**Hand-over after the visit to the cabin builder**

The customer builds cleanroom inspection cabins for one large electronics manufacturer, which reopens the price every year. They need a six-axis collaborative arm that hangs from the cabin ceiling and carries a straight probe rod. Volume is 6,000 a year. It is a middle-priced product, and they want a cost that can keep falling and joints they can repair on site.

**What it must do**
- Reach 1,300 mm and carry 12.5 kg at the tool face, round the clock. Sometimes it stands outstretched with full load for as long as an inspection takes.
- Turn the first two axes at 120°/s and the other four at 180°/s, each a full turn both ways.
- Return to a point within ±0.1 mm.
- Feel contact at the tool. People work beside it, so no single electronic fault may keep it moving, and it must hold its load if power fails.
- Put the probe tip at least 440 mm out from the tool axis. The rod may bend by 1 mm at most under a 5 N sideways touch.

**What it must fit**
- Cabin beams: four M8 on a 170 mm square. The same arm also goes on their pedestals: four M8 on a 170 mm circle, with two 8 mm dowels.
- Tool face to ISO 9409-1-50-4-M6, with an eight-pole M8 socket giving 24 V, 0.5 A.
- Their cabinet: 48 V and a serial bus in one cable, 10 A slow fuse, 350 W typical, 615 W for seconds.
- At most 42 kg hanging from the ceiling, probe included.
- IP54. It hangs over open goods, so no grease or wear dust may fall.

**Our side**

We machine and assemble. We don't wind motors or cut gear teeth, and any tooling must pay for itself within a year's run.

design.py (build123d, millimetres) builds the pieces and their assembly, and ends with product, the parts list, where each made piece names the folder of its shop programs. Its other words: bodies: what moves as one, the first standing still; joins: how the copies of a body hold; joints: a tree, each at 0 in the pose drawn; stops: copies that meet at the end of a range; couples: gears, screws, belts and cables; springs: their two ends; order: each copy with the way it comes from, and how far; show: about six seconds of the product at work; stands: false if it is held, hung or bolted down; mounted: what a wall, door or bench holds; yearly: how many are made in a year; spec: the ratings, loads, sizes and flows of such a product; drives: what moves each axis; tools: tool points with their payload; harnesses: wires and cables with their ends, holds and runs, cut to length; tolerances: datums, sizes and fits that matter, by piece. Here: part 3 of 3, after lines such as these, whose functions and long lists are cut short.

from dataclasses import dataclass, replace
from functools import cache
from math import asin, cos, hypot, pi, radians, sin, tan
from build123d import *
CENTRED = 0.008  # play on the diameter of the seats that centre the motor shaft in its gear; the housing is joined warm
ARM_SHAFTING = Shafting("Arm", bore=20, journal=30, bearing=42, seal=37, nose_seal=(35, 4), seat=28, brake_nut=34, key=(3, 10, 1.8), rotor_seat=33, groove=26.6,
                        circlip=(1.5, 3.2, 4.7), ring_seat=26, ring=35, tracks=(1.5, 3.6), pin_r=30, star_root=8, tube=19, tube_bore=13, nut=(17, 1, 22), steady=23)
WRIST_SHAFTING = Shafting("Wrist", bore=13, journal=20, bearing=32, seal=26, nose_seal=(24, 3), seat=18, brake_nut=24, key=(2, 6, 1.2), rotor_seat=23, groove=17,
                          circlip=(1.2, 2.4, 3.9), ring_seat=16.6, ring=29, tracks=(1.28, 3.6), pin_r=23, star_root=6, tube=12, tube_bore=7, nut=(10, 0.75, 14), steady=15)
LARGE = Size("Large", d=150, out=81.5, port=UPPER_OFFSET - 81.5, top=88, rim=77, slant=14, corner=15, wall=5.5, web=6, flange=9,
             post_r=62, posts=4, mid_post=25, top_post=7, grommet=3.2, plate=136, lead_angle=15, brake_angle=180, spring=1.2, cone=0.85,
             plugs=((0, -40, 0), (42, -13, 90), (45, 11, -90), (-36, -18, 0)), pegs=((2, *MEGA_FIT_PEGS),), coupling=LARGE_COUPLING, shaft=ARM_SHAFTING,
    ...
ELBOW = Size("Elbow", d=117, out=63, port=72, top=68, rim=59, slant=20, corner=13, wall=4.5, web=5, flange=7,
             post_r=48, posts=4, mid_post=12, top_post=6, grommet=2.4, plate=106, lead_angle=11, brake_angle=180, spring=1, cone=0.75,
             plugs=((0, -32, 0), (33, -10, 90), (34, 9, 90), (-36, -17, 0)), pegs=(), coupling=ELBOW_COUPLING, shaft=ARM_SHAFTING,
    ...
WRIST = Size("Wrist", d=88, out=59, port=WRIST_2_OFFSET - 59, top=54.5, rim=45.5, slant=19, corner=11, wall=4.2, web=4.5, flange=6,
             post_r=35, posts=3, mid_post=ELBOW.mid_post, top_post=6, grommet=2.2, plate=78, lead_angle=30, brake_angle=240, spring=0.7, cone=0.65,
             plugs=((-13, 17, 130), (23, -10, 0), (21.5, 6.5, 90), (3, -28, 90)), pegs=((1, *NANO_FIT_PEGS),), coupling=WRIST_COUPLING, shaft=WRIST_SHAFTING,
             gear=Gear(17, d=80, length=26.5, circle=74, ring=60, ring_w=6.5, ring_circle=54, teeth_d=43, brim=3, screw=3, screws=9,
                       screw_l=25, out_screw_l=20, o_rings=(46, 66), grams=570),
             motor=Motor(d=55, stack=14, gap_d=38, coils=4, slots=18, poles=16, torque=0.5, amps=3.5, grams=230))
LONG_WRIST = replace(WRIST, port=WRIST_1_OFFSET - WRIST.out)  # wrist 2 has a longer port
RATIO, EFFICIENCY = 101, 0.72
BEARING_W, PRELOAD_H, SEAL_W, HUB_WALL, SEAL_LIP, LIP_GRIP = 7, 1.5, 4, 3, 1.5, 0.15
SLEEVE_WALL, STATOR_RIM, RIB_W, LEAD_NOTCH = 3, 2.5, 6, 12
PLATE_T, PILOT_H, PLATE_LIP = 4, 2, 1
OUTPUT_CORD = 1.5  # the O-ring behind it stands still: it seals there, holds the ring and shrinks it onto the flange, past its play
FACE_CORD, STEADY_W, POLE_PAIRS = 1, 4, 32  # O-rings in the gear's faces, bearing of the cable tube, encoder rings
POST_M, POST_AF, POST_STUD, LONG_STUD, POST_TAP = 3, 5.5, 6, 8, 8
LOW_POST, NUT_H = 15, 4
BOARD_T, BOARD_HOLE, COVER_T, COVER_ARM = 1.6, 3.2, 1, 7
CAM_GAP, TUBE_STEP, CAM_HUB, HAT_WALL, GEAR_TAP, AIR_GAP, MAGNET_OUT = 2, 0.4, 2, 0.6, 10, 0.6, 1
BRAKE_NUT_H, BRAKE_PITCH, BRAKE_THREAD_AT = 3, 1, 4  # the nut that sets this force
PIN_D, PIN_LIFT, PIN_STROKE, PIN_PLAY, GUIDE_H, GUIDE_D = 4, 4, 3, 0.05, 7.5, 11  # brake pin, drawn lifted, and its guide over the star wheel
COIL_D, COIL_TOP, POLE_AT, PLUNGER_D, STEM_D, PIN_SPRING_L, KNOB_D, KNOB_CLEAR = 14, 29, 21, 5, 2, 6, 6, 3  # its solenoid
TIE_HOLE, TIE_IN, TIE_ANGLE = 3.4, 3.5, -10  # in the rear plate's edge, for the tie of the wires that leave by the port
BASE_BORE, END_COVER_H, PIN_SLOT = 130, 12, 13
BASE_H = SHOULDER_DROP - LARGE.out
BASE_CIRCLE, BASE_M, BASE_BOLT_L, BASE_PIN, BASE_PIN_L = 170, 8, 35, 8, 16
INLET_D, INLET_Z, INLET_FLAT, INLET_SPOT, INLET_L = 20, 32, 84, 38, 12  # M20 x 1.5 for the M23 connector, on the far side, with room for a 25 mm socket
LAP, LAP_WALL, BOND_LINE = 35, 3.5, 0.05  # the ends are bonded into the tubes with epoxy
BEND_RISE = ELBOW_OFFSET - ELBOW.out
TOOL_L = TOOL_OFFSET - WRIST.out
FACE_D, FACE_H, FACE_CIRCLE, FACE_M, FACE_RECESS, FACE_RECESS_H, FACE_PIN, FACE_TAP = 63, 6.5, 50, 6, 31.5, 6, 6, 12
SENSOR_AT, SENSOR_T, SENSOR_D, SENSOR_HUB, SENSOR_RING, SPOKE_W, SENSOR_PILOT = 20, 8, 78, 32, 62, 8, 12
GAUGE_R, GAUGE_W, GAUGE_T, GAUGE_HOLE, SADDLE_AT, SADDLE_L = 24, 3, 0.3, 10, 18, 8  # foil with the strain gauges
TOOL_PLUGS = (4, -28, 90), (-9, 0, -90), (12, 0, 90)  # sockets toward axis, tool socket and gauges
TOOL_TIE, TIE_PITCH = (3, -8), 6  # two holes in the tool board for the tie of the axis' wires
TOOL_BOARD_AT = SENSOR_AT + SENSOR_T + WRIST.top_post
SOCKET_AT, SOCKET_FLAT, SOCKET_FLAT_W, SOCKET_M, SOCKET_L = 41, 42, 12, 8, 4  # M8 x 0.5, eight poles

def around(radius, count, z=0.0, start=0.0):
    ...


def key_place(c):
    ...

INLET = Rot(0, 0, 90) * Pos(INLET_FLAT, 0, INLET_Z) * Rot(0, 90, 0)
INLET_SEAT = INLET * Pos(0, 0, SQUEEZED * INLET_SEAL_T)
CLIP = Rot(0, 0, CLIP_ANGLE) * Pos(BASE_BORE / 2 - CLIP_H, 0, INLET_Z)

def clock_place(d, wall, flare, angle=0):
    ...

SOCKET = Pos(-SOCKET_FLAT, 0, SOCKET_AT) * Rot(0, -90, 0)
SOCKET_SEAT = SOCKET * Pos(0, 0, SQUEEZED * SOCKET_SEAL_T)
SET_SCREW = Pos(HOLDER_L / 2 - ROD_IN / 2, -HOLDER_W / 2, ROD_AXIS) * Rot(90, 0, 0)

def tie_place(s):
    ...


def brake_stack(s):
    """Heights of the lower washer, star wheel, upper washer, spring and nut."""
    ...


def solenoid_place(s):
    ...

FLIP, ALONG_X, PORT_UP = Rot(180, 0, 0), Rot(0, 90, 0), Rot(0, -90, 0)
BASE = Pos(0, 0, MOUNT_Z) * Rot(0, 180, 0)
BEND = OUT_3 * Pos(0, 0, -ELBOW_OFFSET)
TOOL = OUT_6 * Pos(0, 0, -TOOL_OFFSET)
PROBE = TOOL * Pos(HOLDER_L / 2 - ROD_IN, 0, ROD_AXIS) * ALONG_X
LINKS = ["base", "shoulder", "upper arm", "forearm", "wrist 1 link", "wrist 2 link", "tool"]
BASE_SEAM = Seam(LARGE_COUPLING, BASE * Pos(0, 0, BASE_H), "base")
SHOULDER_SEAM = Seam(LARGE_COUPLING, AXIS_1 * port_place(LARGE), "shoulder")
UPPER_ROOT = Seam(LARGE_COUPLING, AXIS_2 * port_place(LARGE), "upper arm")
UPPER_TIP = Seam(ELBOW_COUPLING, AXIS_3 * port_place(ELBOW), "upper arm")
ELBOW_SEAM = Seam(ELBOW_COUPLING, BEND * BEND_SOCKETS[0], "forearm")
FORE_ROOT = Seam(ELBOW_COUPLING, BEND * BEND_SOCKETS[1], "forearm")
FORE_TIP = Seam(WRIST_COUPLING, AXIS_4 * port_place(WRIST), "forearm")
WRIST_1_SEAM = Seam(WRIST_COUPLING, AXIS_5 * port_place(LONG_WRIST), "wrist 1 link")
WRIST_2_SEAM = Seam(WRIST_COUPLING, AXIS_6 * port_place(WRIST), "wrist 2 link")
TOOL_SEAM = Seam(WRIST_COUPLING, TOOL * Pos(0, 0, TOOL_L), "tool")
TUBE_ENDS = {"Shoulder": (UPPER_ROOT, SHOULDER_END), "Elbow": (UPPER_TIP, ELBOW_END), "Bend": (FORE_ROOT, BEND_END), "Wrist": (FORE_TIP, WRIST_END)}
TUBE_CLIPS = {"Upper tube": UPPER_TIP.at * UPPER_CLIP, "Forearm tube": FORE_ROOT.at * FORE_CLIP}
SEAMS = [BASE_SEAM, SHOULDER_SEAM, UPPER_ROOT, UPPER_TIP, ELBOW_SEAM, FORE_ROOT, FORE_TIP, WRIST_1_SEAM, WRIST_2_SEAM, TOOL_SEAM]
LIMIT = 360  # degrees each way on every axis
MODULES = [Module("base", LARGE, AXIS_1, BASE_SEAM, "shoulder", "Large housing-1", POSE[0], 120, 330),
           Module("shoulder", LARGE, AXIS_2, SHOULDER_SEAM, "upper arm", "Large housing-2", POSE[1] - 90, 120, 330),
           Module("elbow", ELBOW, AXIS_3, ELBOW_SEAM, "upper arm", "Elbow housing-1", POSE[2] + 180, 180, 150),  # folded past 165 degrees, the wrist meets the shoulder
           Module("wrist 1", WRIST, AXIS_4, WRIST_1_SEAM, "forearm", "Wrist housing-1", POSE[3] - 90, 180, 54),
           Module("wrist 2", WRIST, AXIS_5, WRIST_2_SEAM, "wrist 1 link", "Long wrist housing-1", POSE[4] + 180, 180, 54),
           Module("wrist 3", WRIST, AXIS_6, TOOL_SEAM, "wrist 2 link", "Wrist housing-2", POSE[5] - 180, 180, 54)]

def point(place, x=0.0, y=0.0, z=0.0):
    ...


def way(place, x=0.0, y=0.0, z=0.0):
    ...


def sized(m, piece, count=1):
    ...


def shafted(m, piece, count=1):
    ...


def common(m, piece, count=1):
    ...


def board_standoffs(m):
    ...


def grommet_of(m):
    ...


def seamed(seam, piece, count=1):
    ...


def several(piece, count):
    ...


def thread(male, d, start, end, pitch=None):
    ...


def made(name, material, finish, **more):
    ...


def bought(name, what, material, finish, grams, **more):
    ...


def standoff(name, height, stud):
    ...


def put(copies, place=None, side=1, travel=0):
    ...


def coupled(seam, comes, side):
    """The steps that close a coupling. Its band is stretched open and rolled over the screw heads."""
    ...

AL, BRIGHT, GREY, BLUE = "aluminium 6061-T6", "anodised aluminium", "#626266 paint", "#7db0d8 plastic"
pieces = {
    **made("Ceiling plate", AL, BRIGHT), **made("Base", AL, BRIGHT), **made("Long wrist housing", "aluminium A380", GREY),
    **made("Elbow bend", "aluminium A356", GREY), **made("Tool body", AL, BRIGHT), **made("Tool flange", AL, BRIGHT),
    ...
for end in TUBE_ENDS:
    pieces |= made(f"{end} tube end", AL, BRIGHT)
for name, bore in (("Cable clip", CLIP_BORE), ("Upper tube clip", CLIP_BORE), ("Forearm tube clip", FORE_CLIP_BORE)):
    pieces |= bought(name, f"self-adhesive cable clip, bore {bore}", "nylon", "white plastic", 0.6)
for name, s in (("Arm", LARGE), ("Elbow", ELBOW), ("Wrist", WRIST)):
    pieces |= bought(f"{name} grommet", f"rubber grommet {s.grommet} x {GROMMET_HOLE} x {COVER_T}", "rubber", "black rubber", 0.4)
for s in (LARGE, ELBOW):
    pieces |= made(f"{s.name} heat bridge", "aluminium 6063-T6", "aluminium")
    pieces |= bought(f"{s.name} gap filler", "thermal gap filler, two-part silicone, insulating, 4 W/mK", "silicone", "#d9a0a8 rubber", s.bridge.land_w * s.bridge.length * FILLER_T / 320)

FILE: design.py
for s in (LARGE, ELBOW, WRIST):
    g, mo, c = s.gear, s.motor, s.coupling
    reducer = f"strain wave reducer, hat type, high torque, open hollow unit {g.size}, {RATIO} to 1, with crossed roller bearing"
    motor = f"frameless torque motor {mo.d} x {mo.stack}, bore {s.shaft.rotor_seat}, 48 V, {mo.torque} N m, {mo.amps} A"
    for piece, material, finish in (("housing", "aluminium A380", GREY), ("cap", "ASA", BLUE), ("gasket", "foam", "dark grey foam"),  # closed-cell EPDM
                                    ("band", "rubber EPDM", "black rubber"), ("output flange", AL, BRIGHT), ("cable tube", AL, BRIGHT),
                                    ("slide ring", "PTFE", "white plastic"), ("motor shaft", "alloy steel 42CrMo4", "steel"), ("rear plate", AL, "aluminium"),
                                    ("cover plate", "aluminium 5052-H32", "aluminium"), ("drive board", "FR4", "green")):
        pieces |= made(f"{s.name} {piece}", material, finish)
    for piece, share in (("circular spline", 0.16), ("roller inner ring", 0.33), ("roller outer ring", 0.32), ("flexspline", 0.09), ("wave generator", 0.1)):
        pieces |= bought(f"{s.name} {piece}", reducer, "alloy steel", "bright steel", share * g.grams)
    for piece, share, material, finish in (("stator", 0.56, "laminated silicon steel", "steel"), ("windings", 0.14, "copper, potted", "copper"),
                                           ("rotor", 0.3, "steel ring with neodymium magnets", "nickel")):
        pieces |= bought(f"{s.name} {piece}", motor, material, finish, share * mo.grams)
    pieces[f"{s.name} roller inner ring"]["threads"] = [thread(False, g.screw, point(p), point(p, z=GEAR_TAP)) for p in around(g.ring_circle / 2, g.screws, g.ring_w)]
    pieces[f"{s.name} cable tube"]["threads"] = [thread(True, s.shaft.nut[0], [0, 0, s.nut - 1.5], [0, 0, s.nut + NUT_H], s.shaft.nut[1])]
    pieces[f"{s.name} motor shaft"]["threads"] = [thread(True, s.shaft.seat, [0, 0, s.deck + BRAKE_THREAD_AT], [0, 0, s.motor_ring], BRAKE_PITCH)]
    pieces |= bought(f"{s.name} brake spring", f"disc spring made to order for a {s.shaft.seat} shaft, {s.spring} thick, free height {s.spring + s.cone:g}", "spring steel", "steel",
                     s.spring * s.shaft.seat / 7.5, flexible=True)
    pieces |= {f"{s.name} output seal": {"bought": f"ORING {g.d}x{OUTPUT_CORD}"}, f"{s.name} gear dowel": {"bought": f"ISO2338 {g.screw}x{2 * g.screw}"},
               **{f"{s.name} {face} O-ring": {"bought": f"ORING {bore}x{FACE_CORD}"} for face, bore in zip(("spline", "brim"), g.o_rings)}}
    pieces |= standoff(f"{s.name} cap standoff", s.top_post, POST_STUD)
    pieces |= {f"{s.name} gear screw": {"bought": f"ISO4762 M{g.screw}x{g.screw_l}"}, f"{s.name} output screw": {"bought": f"ISO4762 M{g.screw}x{g.out_screw_l}"},
               f"{s.name} coupling screw": {"bought": f"ISO10642 M{c.screw}x{c.screw_l}"}}
for sh, number, small, grams, rings in ((ARM_SHAFTING, 6806, 6703, 26, (16, 25)), (WRIST_SHAFTING, 6804, 6700, 18, (15, 20))):
    bearing = f"thin section bearing {sh.journal} x {sh.bearing} x {BEARING_W}, radial, shielded and greased for life, {number}"
    steady = f"thin section bearing {sh.nut[0]} x {sh.steady} x {STEADY_W}, radial, sealed, {small}"
    pieces |= {**made(f"{sh.name} star wheel", "spring steel", "blackened steel"), **made(f"{sh.name} friction washer", "phosphor bronze", "bronze"),
               **made(f"{sh.name} bearing spacer", "steel DC01", "blackened steel"),
               **bought(f"{sh.name} bearing inner ring", bearing, "bearing steel", "bright steel", 0.35 * grams),
               **bought(f"{sh.name} bearing outer ring", bearing, "bearing steel", "bright steel", 0.65 * grams),
               **bought(f"{sh.name} shaft seal", f"shaft seal {sh.journal} x {sh.seal} x {SEAL_W}", "rubber NBR", "black rubber", sh.seal / 10),
               **bought(f"{sh.name} preload spring", f"wave washer for a {sh.bearing} bearing bore, free height 3", "spring steel", "steel", 1, flexible=True),
               **bought(f"{sh.name} tube nut", f"thin nut M{sh.nut[0]} x {sh.nut[1]}, {NUT_H} high", "brass", "nickel", sh.nut[2] ** 2 / 68,
                        threads=[thread(False, sh.nut[0], [0, 0, 0], [0, 0, NUT_H], sh.nut[1])]),
               **bought(f"{sh.name} brake nut", f"thin nut M{sh.seat} x {BRAKE_PITCH}, {BRAKE_NUT_H} high", "brass", "nickel", sh.brake_nut / 3.6,
                        threads=[thread(False, sh.seat, [0, 0, 0], [0, 0, BRAKE_NUT_H], BRAKE_PITCH)]),
               **bought(f"{sh.name} circlip", f"shaft circlip DIN 471 {sh.seat} x {sh.circlip[0]}, groove {sh.groove} x {sh.circlip[0] + 0.1:g}", "spring steel", "blackened steel", sh.groove ** 2 / 262, flexible=True),
               **bought(f"{sh.name} tube bearing inner ring", steady, "bearing steel", "bright steel", sh.steady ** 2 / 300),
               **bought(f"{sh.name} tube bearing outer ring", steady, "bearing steel", "bright steel", sh.steady ** 2 / 250),
               **bought(f"{sh.name} nose seal", f"shaft seal {sh.seat} x {sh.nose_seal[0]} x {sh.nose_seal[1]}", "rubber NBR", "black rubber", sh.seat / 10),
               **bought(f"{sh.name} cam key", f"parallel key DIN6885 A {sh.key[0]} x {sh.key[0]} x {sh.key[1]}, steel C45", "steel", "steel", sh.key[0] ** 2 * sh.key[1] / 136),
               **bought(f"{sh.name} motor encoder ring", f"magnetic encoder ring {sh.ring}, axial, {POLE_PAIRS} pairs of {sh.tracks[0]} mm poles and nonius, on a cup of bore {sh.ring_seat}, heights graded by 0.1", "steel", "dark grey steel", rings[0]),
               **bought(f"{sh.name} output encoder ring", f"magnetic encoder ring {sh.ring}, axial, {POLE_PAIRS} pairs of {sh.tracks[0]} mm poles and nonius, on a hub, lengths graded by 0.1", "steel", "dark grey steel", rings[1])}

# The rear plate's pilot and its bore centre the motor shaft in its gear.
tolerances = {}
for name, s in (("Large", LARGE), ("Elbow", ELBOW), ("Wrist", WRIST), ("Long wrist", LONG_WRIST)):
    for piece, d, size in ((f"{name} housing", s.motor.d, "H6"), (f"{s.name} rear plate", s.motor.d - CENTRED, "h6")):
        tolerances[piece] = {"features": [{"at": [0, 0, s.plate_seat - PILOT_H / 2], "d": d, "size": size}]}

# Screws, posts and nuts in metal are set with medium threadlocker, all but the cap screws
# The brakes' clutches run oiled; at a friction of 0.10 they slip at 4.9, 2.3 or 0.67 N m, by size. Each is set by its nut to 4.5 to 5.5, 2.1 to 2.6 or
# 0.6 to 0.75 N m: over 1.5 times what weight and payload ask, and under the gear's momentary limit of 840, 370 or 140 N m.
# The upper friction washer is keyed by the shaft's flats, so no slip torque reaches the nut.
# While the rear bearing's bond cures, a gauge in the gear's pilot holds the shaft on centre. The wave generator is pressed on with the shaft's far end on an anvil.
# The gear's dowels are pressed into the bare circular spline, which lies flat on the anvil, so no press force goes through the crossed rollers.
bodies = {link: [] for link in LINKS}
joins, joints, stops, couples, springs, drives, order = [], [], [], [], [], [], []
for k, m in enumerate(MODULES):
    s, at, n = m.size, m.at, m.size.gear.screws
    (stator,), (windings,), (rotor,), (shaft,), (plate,), (board,), (cover,), (slide,), (flange,), (tube,), (cam,), (hat,), (ring,), (inner,), (outer,) = (
        sized(m, piece) for piece in ("stator", "windings", "rotor", "motor shaft", "rear plate", "drive board", "cover plate", "slide ring", "output flange",
                                      "cable tube", "wave generator", "flexspline", "circular spline", "roller inner ring", "roller outer ring"))
    (brake_spring,), (o_ring,), (spline_seal,), (brim_seal,), (cap,), (gasket,) = (
        sized(m, piece) for piece in ("brake spring", "output seal", "spline O-ring", "brim O-ring", "cap", "gasket"))
    (seal,), (nose_seal,), (cam_key,), (preload,), (star,), (nut,), (steady_in,), (steady_out,), (motor_ring,), (output_ring,), (circlip,), (brake_nut,) = (
        shafted(m, piece) for piece in ("shaft seal", "nose seal", "cam key", "preload spring", "star wheel", "tube nut", "tube bearing inner ring",
                                        "tube bearing outer ring", "motor encoder ring", "output encoder ring", "circlip", "brake nut"))
    inners, outers, washers = (shafted(m, piece, 2) for piece in ("bearing inner ring", "bearing outer ring", "friction washer"))
    (spacer,) = shafted(m, "bearing spacer")
    (guide,), (solenoid,), (pin,), (pin_spring,) = (common(m, piece) for piece in ("Brake pin guide", "Brake solenoid", "Brake pin", "Brake pin spring"))
    low_posts, mid_posts, top_posts = common(m, "Plate standoff", 0), board_standoffs(m), sized(m, "cap standoff", s.posts)
    key, dowels, grommet, far, cooling = f"Key pin-{SEAMS.index(m.seam) + 1}", sized(m, "gear dowel", 2), grommet_of(m), s.out + s.top, []

    if s.bridge:
        (bridge,), screws, fillers = sized(m, "heat bridge"), common(m, "Heat bridge screw", 2), sized(m, "gap filler", 2)
        bodies[m.body] += [bridge, *screws, *fillers]
        joins += [[filler, bridge, "glue"] for filler in fillers]  # dispensed on the lands, where it cures
        cooling = [[bridge], screws, fillers]
    bodies[m.body] += [m.housing, stator, windings, plate, board, cover, slide, hat, outer, seal, preload, *outers, solenoid, pin_spring, grommet, *low_posts, *mid_posts,
                       *top_posts, *sized(m, "gear screw", n), *common(m, "Solenoid screw", 2), guide, o_ring, brim_seal, gasket, cap,
                       *common(m, "Cap screw seal", 0), *common(m, "Cap screw", 0)]
    bodies[m.seam.body] += [flange, nose_seal, spline_seal, *dowels, tube, ring, inner, steady_in, output_ring, nut, *sized(m, "output screw", n)]
    bodies[f"{m.name} rotor"] = [shaft, rotor, cam, cam_key, *inners, spacer, *washers, brake_spring, brake_nut, circlip, steady_out, motor_ring]
    bodies[f"{m.name} star wheel"] = [star]
    bodies[f"{m.name} brake pin"] = [pin]
    joins += [[stator, m.housing, "glue"], [rotor, shaft, "glue"], [seal, m.housing, "press"], [tube, flange, "glue"], [steady_in, tube, "press"],
              [motor_ring, shaft, "glue"], [outers[1], plate, "glue"], *([part, shaft, "press"] for part in (*inners, cam)), *([dowel, ring, "press"] for dowel in dowels),
              *([part, flange, "press"] for part in (key, nose_seal)), [gasket, cap, "glue"]]  # the gasket's foam is self-adhesive
    joints += [{"name": m.name, "type": "hinge", "on": LINKS[k], "moves": LINKS[k + 1], "at": point(m.seam.at), "axis": way(at, z=1),
                "range": [-LIMIT - m.angle, LIMIT - m.angle]},
               {"name": f"{m.name} rotor", "type": "hinge", "on": m.body, "moves": f"{m.name} rotor", "at": point(at), "axis": way(at, z=1)},
               {"name": f"{m.name} clutch", "type": "hinge", "on": f"{m.name} rotor", "moves": f"{m.name} star wheel", "at": point(at, z=brake_stack(s)[1]),
                "axis": way(at, z=1), "holds_by": [washers[1], star]},
               {"name": f"{m.name} brake", "type": "slide", "on": m.body, "moves": f"{m.name} brake pin", "at": point(at * solenoid_place(s), z=GUIDE_H),
                "axis": way(at, z=-1), "range": [0, PIN_STROKE]}]
    stops += [{"joint": f"{m.name} brake", "at": end, "between": [pin, solenoid]} for end in (0, PIN_STROKE)]
    springs += [{"copy": pin_spring, "from": [f"{m.name} brake pin", point(at * solenoid_place(s), z=POLE_AT)], "to": [m.body, point(at * solenoid_place(s), z=POLE_AT + PIN_SPRING_L)]}]
    couples += [{"follows": f"{m.name} rotor", "drive": m.name, "ratio": RATIO if m.body == LINKS[k] else -RATIO, "between": [cam, ring], "unit": True}]
    drives += [{"joint": m.name, "by": [stator, rotor], "rated": int(s.motor.torque * RATIO * EFFICIENCY), "peak": m.peak, "speed": m.speed, "brake": True}]
    order += [
        {"group": f"{m.name} shaft", "steps": [put([shaft]), put([rotor], at, 1, far), put([inners[0], outers[0]], at, -1, far), put([inners[1], outers[1]], at, 1, far)]},
        {"group": f"{m.name} circular spline", "steps": [put([ring]), put(dowels, at, -1, 20)]},
        {"group": f"{m.name} gear", "steps": [put([hat, outer, inner, cam]), put([f"@{m.name} circular spline"], at, -1, 20)]},
        {"group": f"{m.name} output", "steps": [put([flange]), put([nose_seal], at, 1, 20), put([tube], at, 1, 30), put([key], m.seam.at * key_place(s.coupling), 1, 15)]},
        {"group": f"{m.name} slide ring", "steps": [put([slide]), put([o_ring], at, 1, 10)]},
        {"group": f"{m.name} cap", "steps": [put([cap]), put([gasket], at, -1, 50)]},
        {"group": f"{m.name} cover", "steps": [put([cover]), put([grommet], at, 1, 10)]},
        {"group": f"{m.name} module", "steps": [
            put([m.housing]),
            *(put(copies, at, 1, far) for copies in ([seal], [stator, windings], [preload], [f"@{m.name} shaft"], [plate], low_posts, [spacer], washers[:1], [star], washers[1:],
                                                    [brake_spring], [brake_nut], [guide], [solenoid, pin, pin_spring], common(m, "Solenoid screw", 2))),
            {"put": [cam_key], "path": [way(at, x=12), way(at, z=-far)]},
            *(put(copies, at, -1, far) for copies in ([brim_seal], [f"@{m.name} gear"], [circlip], sized(m, "gear screw", n), [spline_seal],
                                                     [f"@{m.name} slide ring"], [f"@{m.name} output"], sized(m, "output screw", n))),
            *(put(copies, at, 1, far) for copies in ([steady_in, steady_out], [motor_ring], *cooling, [board], [output_ring], [nut], mid_posts, [f"@{m.name} cover"], top_posts))]}]

for seam in SEAMS:
    bodies[seam.body] += [*seamed(seam, "band"), *seamed(seam, "coupling screw", seam.kind.screws), f"Key pin-{SEAMS.index(seam) + 1}"]
for tube, ends in (("Upper tube", ("Shoulder", "Elbow")), ("Forearm tube", ("Bend", "Wrist"))):
    steps = [put([f"{tube}-1"])]
    for name in ends:
        seam, sizes = TUBE_ENDS[name]
        end, key, pin = f"{name} tube end-1", f"Key pin-{SEAMS.index(seam) + 1}", f"Tube pin-{list(TUBE_ENDS).index(name) + 1}"
        bodies[seam.body] += [end, pin]
        joins += [[key, end, "press"], [pin, end, "press"], [end, f"{tube}-1", "glue"]]  # on bare metal; 1.4 MPa at the shoulder's peak torque
        order += [{"group": f"{name.lower()} end", "steps": [put([end]), put([key], seam.at * key_place(seam.kind), 1, 15), put([pin], seam.at * clock_place(*sizes), 1, 15)]}]
        steps += [put([f"@{name.lower()} end"], seam.at, -1, LAP + 10)]
    order += [{"group": tube.lower(), "steps": [*steps, {"put": [f"{tube} clip-1"], "path": [way(TUBE_CLIPS[tube], x=-15), way(TUBE_CLIPS[tube], z=-80)]}]}]
bodies["upper arm"] += ["Upper tube-1", "Upper tube clip-1"]
bodies["forearm"] += ["Elbow bend-1", "Forearm tube-1", "Forearm tube clip-1", *several("Forearm strap", 2)]
bodies["tool"] += ["Tool body-1", "Tool flange-1", "Tool O-ring-1", "Sensor flexure-1", "Strain gauge foil-1", *several("Sensor hub screw", 6), *several("Sensor ring screw", 6),
                   *several("Sensor dowel", 4), *several("Tool standoff", 3), "Tool board-1", *several("Tool board screw", 3), "Socket seal-1", "Tool socket-1", "Probe adapter-1", "Adapter dowel-1",
                   *several("Adapter screw", 4), "Rod holder-1", *several("Holder screw", 2), "Probe rod-1", "Rod set screw-1"]
joins += [["Strain gauge foil-1", "Sensor flexure-1", "glue"], ["Adapter dowel-1", "Probe adapter-1", "press"], ["Cable clip-1", "Base-1", "glue"],
          ["Upper tube clip-1", "Upper tube-1", "glue"], ["Forearm tube clip-1", "Bend tube end-1", "glue"],
          ["Base end cover-1", "Base-1", "press"], ["Probe rod-1", "Rod holder-1", "glue"],  # retaining compound takes up the rod's play
          *([dowel, seat, "press"] for dowel, seat in zip(several("Sensor dowel", 4), 2 * ["Tool flange-1"] + 2 * ["Tool body-1"])),
          *([dowel, "Ceiling plate-1", "press"] for dowel in several("Base dowel", 2)), *([strap, "Forearm tube-1", "tie"] for strap in several("Forearm strap", 2))]  # the straps close by hook and loop
order += [
    {"group": "sensor", "steps": [put(["Tool flange-1"]), put(several("Sensor dowel", 2), TOOL, 1, 20), put(["Tool O-ring-1"], TOOL, -1, 20),
                                  put(["Sensor flexure-1"], TOOL, 1, 20), put(["Strain gauge foil-1"], TOOL, 1, 20), put(several("Sensor hub screw", 6), TOOL, 1, 30)]},
    {"group": "tool unit", "steps": [put(["Tool body-1"]), *(put(copies, TOOL, 1, TOOL_L + 10) for copies in (
        several("Sensor dowel", 4)[2:], ["@sensor"], several("Sensor ring screw", 6), several("Tool standoff", 3), ["Tool board-1"], several("Tool board screw", 3))),
        put(["Socket seal-1"], TOOL * SOCKET, 1, 20), put(["Tool socket-1"], TOOL * SOCKET, 1, 20)]},
    {"group": "probe", "steps": [put(["Rod holder-1"]), put(["Probe adapter-1"], TOOL, 1, 20), put(several("Holder screw", 2), TOOL, 1, 40), put(["Adapter dowel-1"], TOOL, 1, 20),
                                 put(["Probe rod-1"], PROBE, 1, 40), put(["Rod set screw-1"], TOOL * SET_SCREW, 1, 40)]},
    {"group": "forearm unit", "steps": [put(["@wrist 1 module"]), *coupled(FORE_TIP, "@forearm tube", 1)]},
    {"group": "foot", "steps": [put(["Base-1"]), put(["Base end cover-1"], BASE, -1, 20)]},
    put(["Ceiling plate-1"]), put(several("Base dowel", 2), BASE, 1, 20), put(["@foot"], BASE, 1, 20), put(several("Base bolt", 4), BASE, 1, 120),
    put(["Inlet seal-1"], BASE * INLET, 1, 40), put(["Base connector-1"], BASE * INLET, 1, 40), put(["Cable clip-1"], BASE, 1, BASE_H)]
for seam, comes, side in ((BASE_SEAM, "@base module", 1), (SHOULDER_SEAM, "@shoulder module", 1), (UPPER_ROOT, "@upper tube", 1), (UPPER_TIP, "@elbow module", -1),
                          (ELBOW_SEAM, "Elbow bend-1", -1), (FORE_ROOT, "@forearm unit", 1), (WRIST_1_SEAM, "@wrist 2 module", -1),
                          (WRIST_2_SEAM, "@wrist 3 module", -1), (TOOL_SEAM, "@tool unit", -1)):
    order += coupled(seam, comes, side)
for m in MODULES:
    order += [put([f"@{m.name} cap"], m.at, 1, 50), *(put(common(m, piece, 0), m.at, 1, 30) for piece in ("Cap screw seal", "Cap screw"))]
order += [put(["@probe"], TOOL, -1, 20), put(several("Adapter screw", 4), TOOL, -1, 50), {"put": several("Forearm strap", 2), "in_place": "wound"}]


# ================================================================ wiring
# +48V, 7.3 A mean, comes from the controller's cabinet by the base connector, and goes from board to board with the RS-485 bus. The controller holds all six
# drives together to 615 W, 13 A, for seconds. No mains enters the arm; the connector's shell earths the base through the cable's screen.
# Fuses: T10A in the cabinet for the doubled AWG20 and the AWG16 up to the elbow, T5A on the elbow's board for the AWG22 and the doubled AWG26 beyond it,
# T0.5A for each brake, T1A for the tool board.
# The cabinet's brake chopper lies on the arm's side of its contactors, and takes what the motors return from 52 V up, whether the rail is open or closed.
# The stop button brakes the motors; then the cabinet ends its permit telegrams on the bus and opens the rail. Each drive board has two controllers, U3 and U12.
# Either alone shuts the bridge (U13) and drops the brake pin (Q7, Q8 in series) when the permit is 6 ms late, or the rail is under 40 or over 56 V.
# A shut bridge returns nothing, as the motors make under 44 V; link capacitors and a 54 V suppressor take the energy of the windings.
# Drive board: U1 makes +12V, 0.2 A, for the gate drivers, U11 +5V, 0.2 A, for the encoder readers, and U2 +3V3, 0.1 A.
# Q1 to Q6 drive the motor (J3, motor leads: 17, 12 or 3.5 A, by size), Q7 lifts the brake (J4, brake leads), U5 and U6 read the encoder rings from the board itself.
# The brake's coil gets the whole rail, 0.8 A, for 0.1 s to lift the pin; then Q7 chops it to 0.18 A, which holds the pin.
# Dividers bring the readers' data down to 3.2 V, U10 reads the shunt R1 both ways through tracks of its own, and each bus socket of every board has a suppressor array.
# In base, shoulder and elbow Q1 to Q6 are bedded on the heat bridge: at 17 A they run about 25 K over the housing.
# Tool board: U1 makes +24V, 0.6 A, for the tool socket (J2, socket leads), and U2 +3V3, 0.1 A. U5 reads the strain gauges (J3, gauge leads).
# The wires are twisted where they lie still. Through a joint they lie loose, and in all but the elbow two thin pairs share the supply: a full turn twists them by 2400 degrees
# a metre in a large joint and 3700 in a wrist. The grommets are closed on them with the axes at the controller's zero.
TIE_STAND = {"Arm": 2.4, "Wrist": 1.7}  # middle of the tied wires from the rear plate's edge
MOTOR_WIRES = {"Large": 12, "Elbow": 14, "Wrist": 22}  # AWG
LEAD_LENGTHS = {"Large": (60, 47, 66, 24), "Elbow": (42, 42, 80, 23), "Wrist": (35, 39, 80, 21)}  # grommet to axis socket, port socket to tie, motor leads, brake leads
EIGHT_COLOURS = ("white", "brown", "green", "yellow", "grey", "pink", "blue", "red")


def plug(board, ref, threaded=False):
    return {"board": board, "ref": ref, **({"fitted_in_place": True} if threaded else {})}


def leads(copy, place, pitch, by="lead"):
    return {"on": copy, "by": by, "at": point(place), "out": way(place, z=1), "row": way(place, y=1), "pitch": pitch}


def harness(name, after, start, end, runs, wires, holds=None, kind="silicone"):
    return {"name": name, "after": after, "ends": {"a": start, "b": end}, "holds": holds or {}, "runs": runs,
            "wires": [[net, f"a.{pin}", f"b.{pin}", f"AWG{awg} {kind} {colour}", amps] for pin, (net, colour, awg, amps) in enumerate(wires, 1)]}


def bus_wires(pairs, power, signal, amps, rail="+48V"):
    """Supply on pins 1 and 2, the bus on 3 and 4, and a second supply pair on 5 and 6."""
    supply = [(rail, "red", power, amps / pairs), ("GND", "black", power, amps / pairs)]
    return [*supply, ("BUS_A", "white", signal, 0.05), ("BUS_B", "blue", signal, 0.05), *supply * (pairs - 1)]


def twisted(*via):
    return {"via": list(via), "cover": "twisted"}


def bus(name, after, start, end, runs, wires, holds=None):
    return harness(name, after, start, end, runs, wires, holds, "PTFE flex")


def port_tie(m):
    """The tie on the rear plate's edge keeps twist and pull off the port socket."""
    at = point(m.at * tie_place(m.size), TIE_IN + TIE_STAND[m.size.shaft.name], 0, -PLATE_T / 2)
    return {"tie": {"tie": sized(m, "rear plate")[0], "at": at, "along": way(m.at * tie_place(m.size), y=1)}}


def port_run(m):
    """From a module's port socket to its tie."""
    return twisted("a", LEAD_LENGTHS[m.size.name][1], point(m.at * tie_place(m.size), TIE_IN + 4, -12, LOW_POST / 2), "tie")


def port_mouth(m):
    return point(m.at, m.size.port - 3)


def socket(m, ref, threaded=False):
    return plug(*sized(m, "drive board"), ref, threaded)


def tube_clip(tube):
    """It is closed through the tube's mouth while that is open."""
    return {"by": f"{tube} clip-1", "at": point(TUBE_CLIPS[tube]), "along": way(TUBE_CLIPS[tube], z=-1), "after": f"@{tube.lower()}"}


def plug_pair(copy, kind, place, **rating):
    return [{"on": copy, "by": kind, "at": point(place), "out": way(place, y=side), "row": way(place, z=1), **rating} for side in (-1, 1)]


def bus_harness(m, after, start, runs, holds, loose, wires, drawn_up):
    """loose: the way from the last hold to the cable tube. drawn_up: the later step at which the slack is drawn through the grommet."""
    s, (x, y, _), late = m.size, m.size.plugs[0], {"after": drawn_up}
    grip = {"by": grommet_of(m), "at": point(m.at, z=s.cover + COVER_T / 2), "along": way(m.at, z=1)}
    axis = [*loose, point(m.at, z=-s.out + 8), point(m.at, z=s.deck), "grommet"]
    loop = twisted("grommet", LEAD_LENGTHS[s.name][0], point(m.at, x / 2, y / 2, s.top - 6), "b")
    return bus(f"{m.name.capitalize()} bus", after, start, socket(m, "J1", True) | late, [*runs, axis, loop], wires, {"grommet": grip | late, **holds})


def from_port(m, *runs, **holds):
    """Wires are plugged and tied at a port while it is open."""
    return {"after": sized(m, "drive board")[0], "start": socket(m, "J2"), "runs": [port_run(m), *runs], "holds": port_tie(m) | holds}


base, shoulder, elbow, wrist_1, wrist_2, wrist_3 = MODULES
base_pair = plug_pair("Base-1", "Mini-Fit 2x3", BASE * Rot(0, 0, -62) * CLIP)  # where the base module unplugs
# Plus HCS contacts; mated at the tube's mouth, as the elbow module is offered up
elbow_pair = plug_pair("Elbow tube end-1", "Mini-Fit 2x2", UPPER_TIP.at * Pos(0, -34.3, 4) * Rot(90, 0, 0), amps=12)
harnesses = [
    bus("Inlet leads", "Base connector-1", leads("Base connector-1", BASE * INLET_SEAT * Pos(0, 0, -INLET_L) * FLIP, 2.5), base_pair[0], [twisted("a", 70, "b")],
        bus_wires(2, 20, 22, 7.3)),
    bus_harness(base, "Cable clip-1", base_pair[1] | {"mates": "Inlet leads.b"}, [twisted("a", 60, "clip")],
                {"clip": {"by": "Cable clip-1", "at": point(BASE * CLIP), "along": way(BASE * CLIP, y=1)}},
                ["clip", 278, point(BASE * CLIP, -BASE_BORE / 6, BASE_BORE / 8, 5), point(BASE, z=BASE_H - 20)], bus_wires(2, 20, 22, 7.3), "@base module"),
    bus_harness(shoulder, **from_port(base), loose=["tie", 218, port_mouth(base)], wires=bus_wires(2, 20, 22, 6), drawn_up="@shoulder module"),
    bus("Upper arm bus", **from_port(shoulder, twisted("tie", 445, port_mouth(shoulder), "clip"), twisted("clip", 41, "b"), clip=tube_clip("Upper tube")),
        end=elbow_pair[1] | {"after": "@upper tube"}, wires=bus_wires(1, 16, 22, 4.5)),
    bus("Elbow port leads", **from_port(elbow, twisted("tie", 130, point(elbow.at, ELBOW.port + 8, 15, 0), point(elbow.at, ELBOW.d / 2, -15, -3), "b")),
        end=elbow_pair[0] | {"mates": "Upper arm bus.b"}, wires=bus_wires(1, 16, 22, 4.5)),
    bus_harness(elbow, **from_port(wrist_1, twisted("tie", 480, port_mouth(wrist_1), "clip"), clip=tube_clip("Forearm tube")),
                loose=["clip", 268, point(BEND, z=BEND_RISE - 20)], wires=bus_wires(1, 22, 22, 3.5, "+48V>+48V_WRISTS"), drawn_up="@forearm unit"),
    bus_harness(wrist_1, **from_port(wrist_2), loose=["tie", 145, port_mouth(wrist_2)], wires=bus_wires(2, 26, 26, 2), drawn_up="@wrist 2 module"),
    bus_harness(wrist_2, **from_port(wrist_3), loose=["tie", 130, port_mouth(wrist_3)], wires=bus_wires(2, 26, 26, 1.3), drawn_up="@wrist 3 module"),
    bus_harness(wrist_3, "Tool board-1", plug("Tool board-1", "J1"), [twisted("a", 8, "tie")],
                {"tie": {"tie": "Tool board-1", "at": point(TOOL, *TOOL_TIE, TOOL_BOARD_AT + BOARD_T + 1.6), "along": way(TOOL, y=1)}},
                ["tie", 130], bus_wires(2, 26, 26, 0.5, "+48V_IN>+48V"), "@tool unit"),
    harness("Socket leads", "Tool socket-1", leads("Tool socket-1", TOOL * SOCKET_SEAT * Pos(0, 0, -SOCKET_L) * FLIP, 0.85), plug("Tool board-1", "J2", True), [["a", 25, "b"]],
            [(net, colour, 30, 0.6 if net in ("+24V", "GND") else 0.1) for net, colour in zip("AI2 AI3 DI1 DI0 +24V DO1 DO0 GND".split(), EIGHT_COLOURS)]),
    harness("Gauge leads", "Tool board-1", leads("Strain gauge foil-1", TOOL * Pos(GAUGE_R, 0, SENSOR_AT + SENSOR_T + GAUGE_T), 1), plug("Tool board-1", "J3"),
            [["a", 33, point(TOOL, (GAUGE_R + TOOL_PLUGS[2][0]) / 2, 0, TOOL_BOARD_AT + 14), "b"]],
            [(net, colour, 30, 0.01) for net, colour in zip("+3V3 G1 G2 G3 G4 G5 G6 GND".split(), EIGHT_COLOURS)])]
for m in MODULES:
    s, mo, (*_, motor_l, brake_l) = m.size, m.size.motor, LEAD_LENGTHS[m.size.name]
    out, coil, (x, y, _) = m.at * Rot(0, 0, s.lead_angle), m.at * solenoid_place(s) * Pos(0, COIL_D / 2 - 2, COIL_TOP), s.plugs[2]
    over_board = [point(out, s.plate / 2 - 1, 0, s.board), point(m.at, x + 5, y + 3, s.board + 23)] if s == WRIST else [point(out, s.plate / 2 + 6, 0, s.board - 4)]
    harnesses += [
        harness(f"{m.name.capitalize()} motor leads", *sized(m, "windings"),
                leads(*sized(m, "windings"), out * Pos(mo.d / 2 - STATOR_RIM - 0.3, 0, s.stator_top + mo.coils / 2) * ALONG_X, 3 if s == LARGE else 2.5),
                socket(m, "J3") | ({"amps": 16} if s == ELBOW else {"after": sized(m, "drive board")[0]}),  # the elbow's MSTB 2,5 HC plug goes in before its board is lowered
                [["a", motor_l, point(out, s.plate / 2 + 3, 0, s.plate_seat), *over_board, "b"]],
                [(net, colour, MOTOR_WIRES[s.name], mo.amps) for net, colour in zip("UVW", ("blue", "green", "yellow"))], kind="PTFE flex"),
        harness(f"{m.name.capitalize()} brake leads", *sized(m, "drive board"), leads(*common(m, "Brake solenoid"), coil * Rot(0, 0, 90), 2), socket(m, "J4"),
                [["a", brake_l, point(coil, 0, 6, 5), "b"]], [("COIL", "red", 28, 0.2), ("BRAKE", "black", 28, 0.2)])]

product = {
    "name": "Cleanroom collaborative robot arm",
    "yearly": 6000,
    "pieces": pieces, "bodies": bodies, "joins": joins, "joints": joints, "stops": stops, "couples": couples, "springs": springs, "drives": drives,
    "tools": [{"on": "Tool flange-1", "at": point(TOOL), "payload_kg": 12.5}],
    "order": order, "harnesses": harnesses, "tolerances": tolerances,
    "show": [{"move": {"shoulder": 35, "elbow": -60, "wrist 1": 25, "wrist 2": -18}, "seconds": 1},
             {"move": {"base": -50, "wrist 3": -360}, "seconds": 2.5},
             {"move": {"base": 50, "shoulder": 20, "elbow": -25, "wrist 2": 15}, "seconds": 1.5},
             {"move": {"base": 0, "shoulder": 0, "elbow": 0, "wrist 1": 0, "wrist 2": 0}, "seconds": 1.2}],
    "stands": False, "mounted": ["Ceiling plate-1"],
    "spec": {"grams": 33500 + 3900, "volts": 48, "watts": 350, "ip": 54,  # the arm, and an estimate for ceiling plate, probe and straps
             "mates": [["Base-1", f"PCD {BASE_CIRCLE}"], ["Tool flange-1", f"PCD {FACE_CIRCLE}"]]},
}
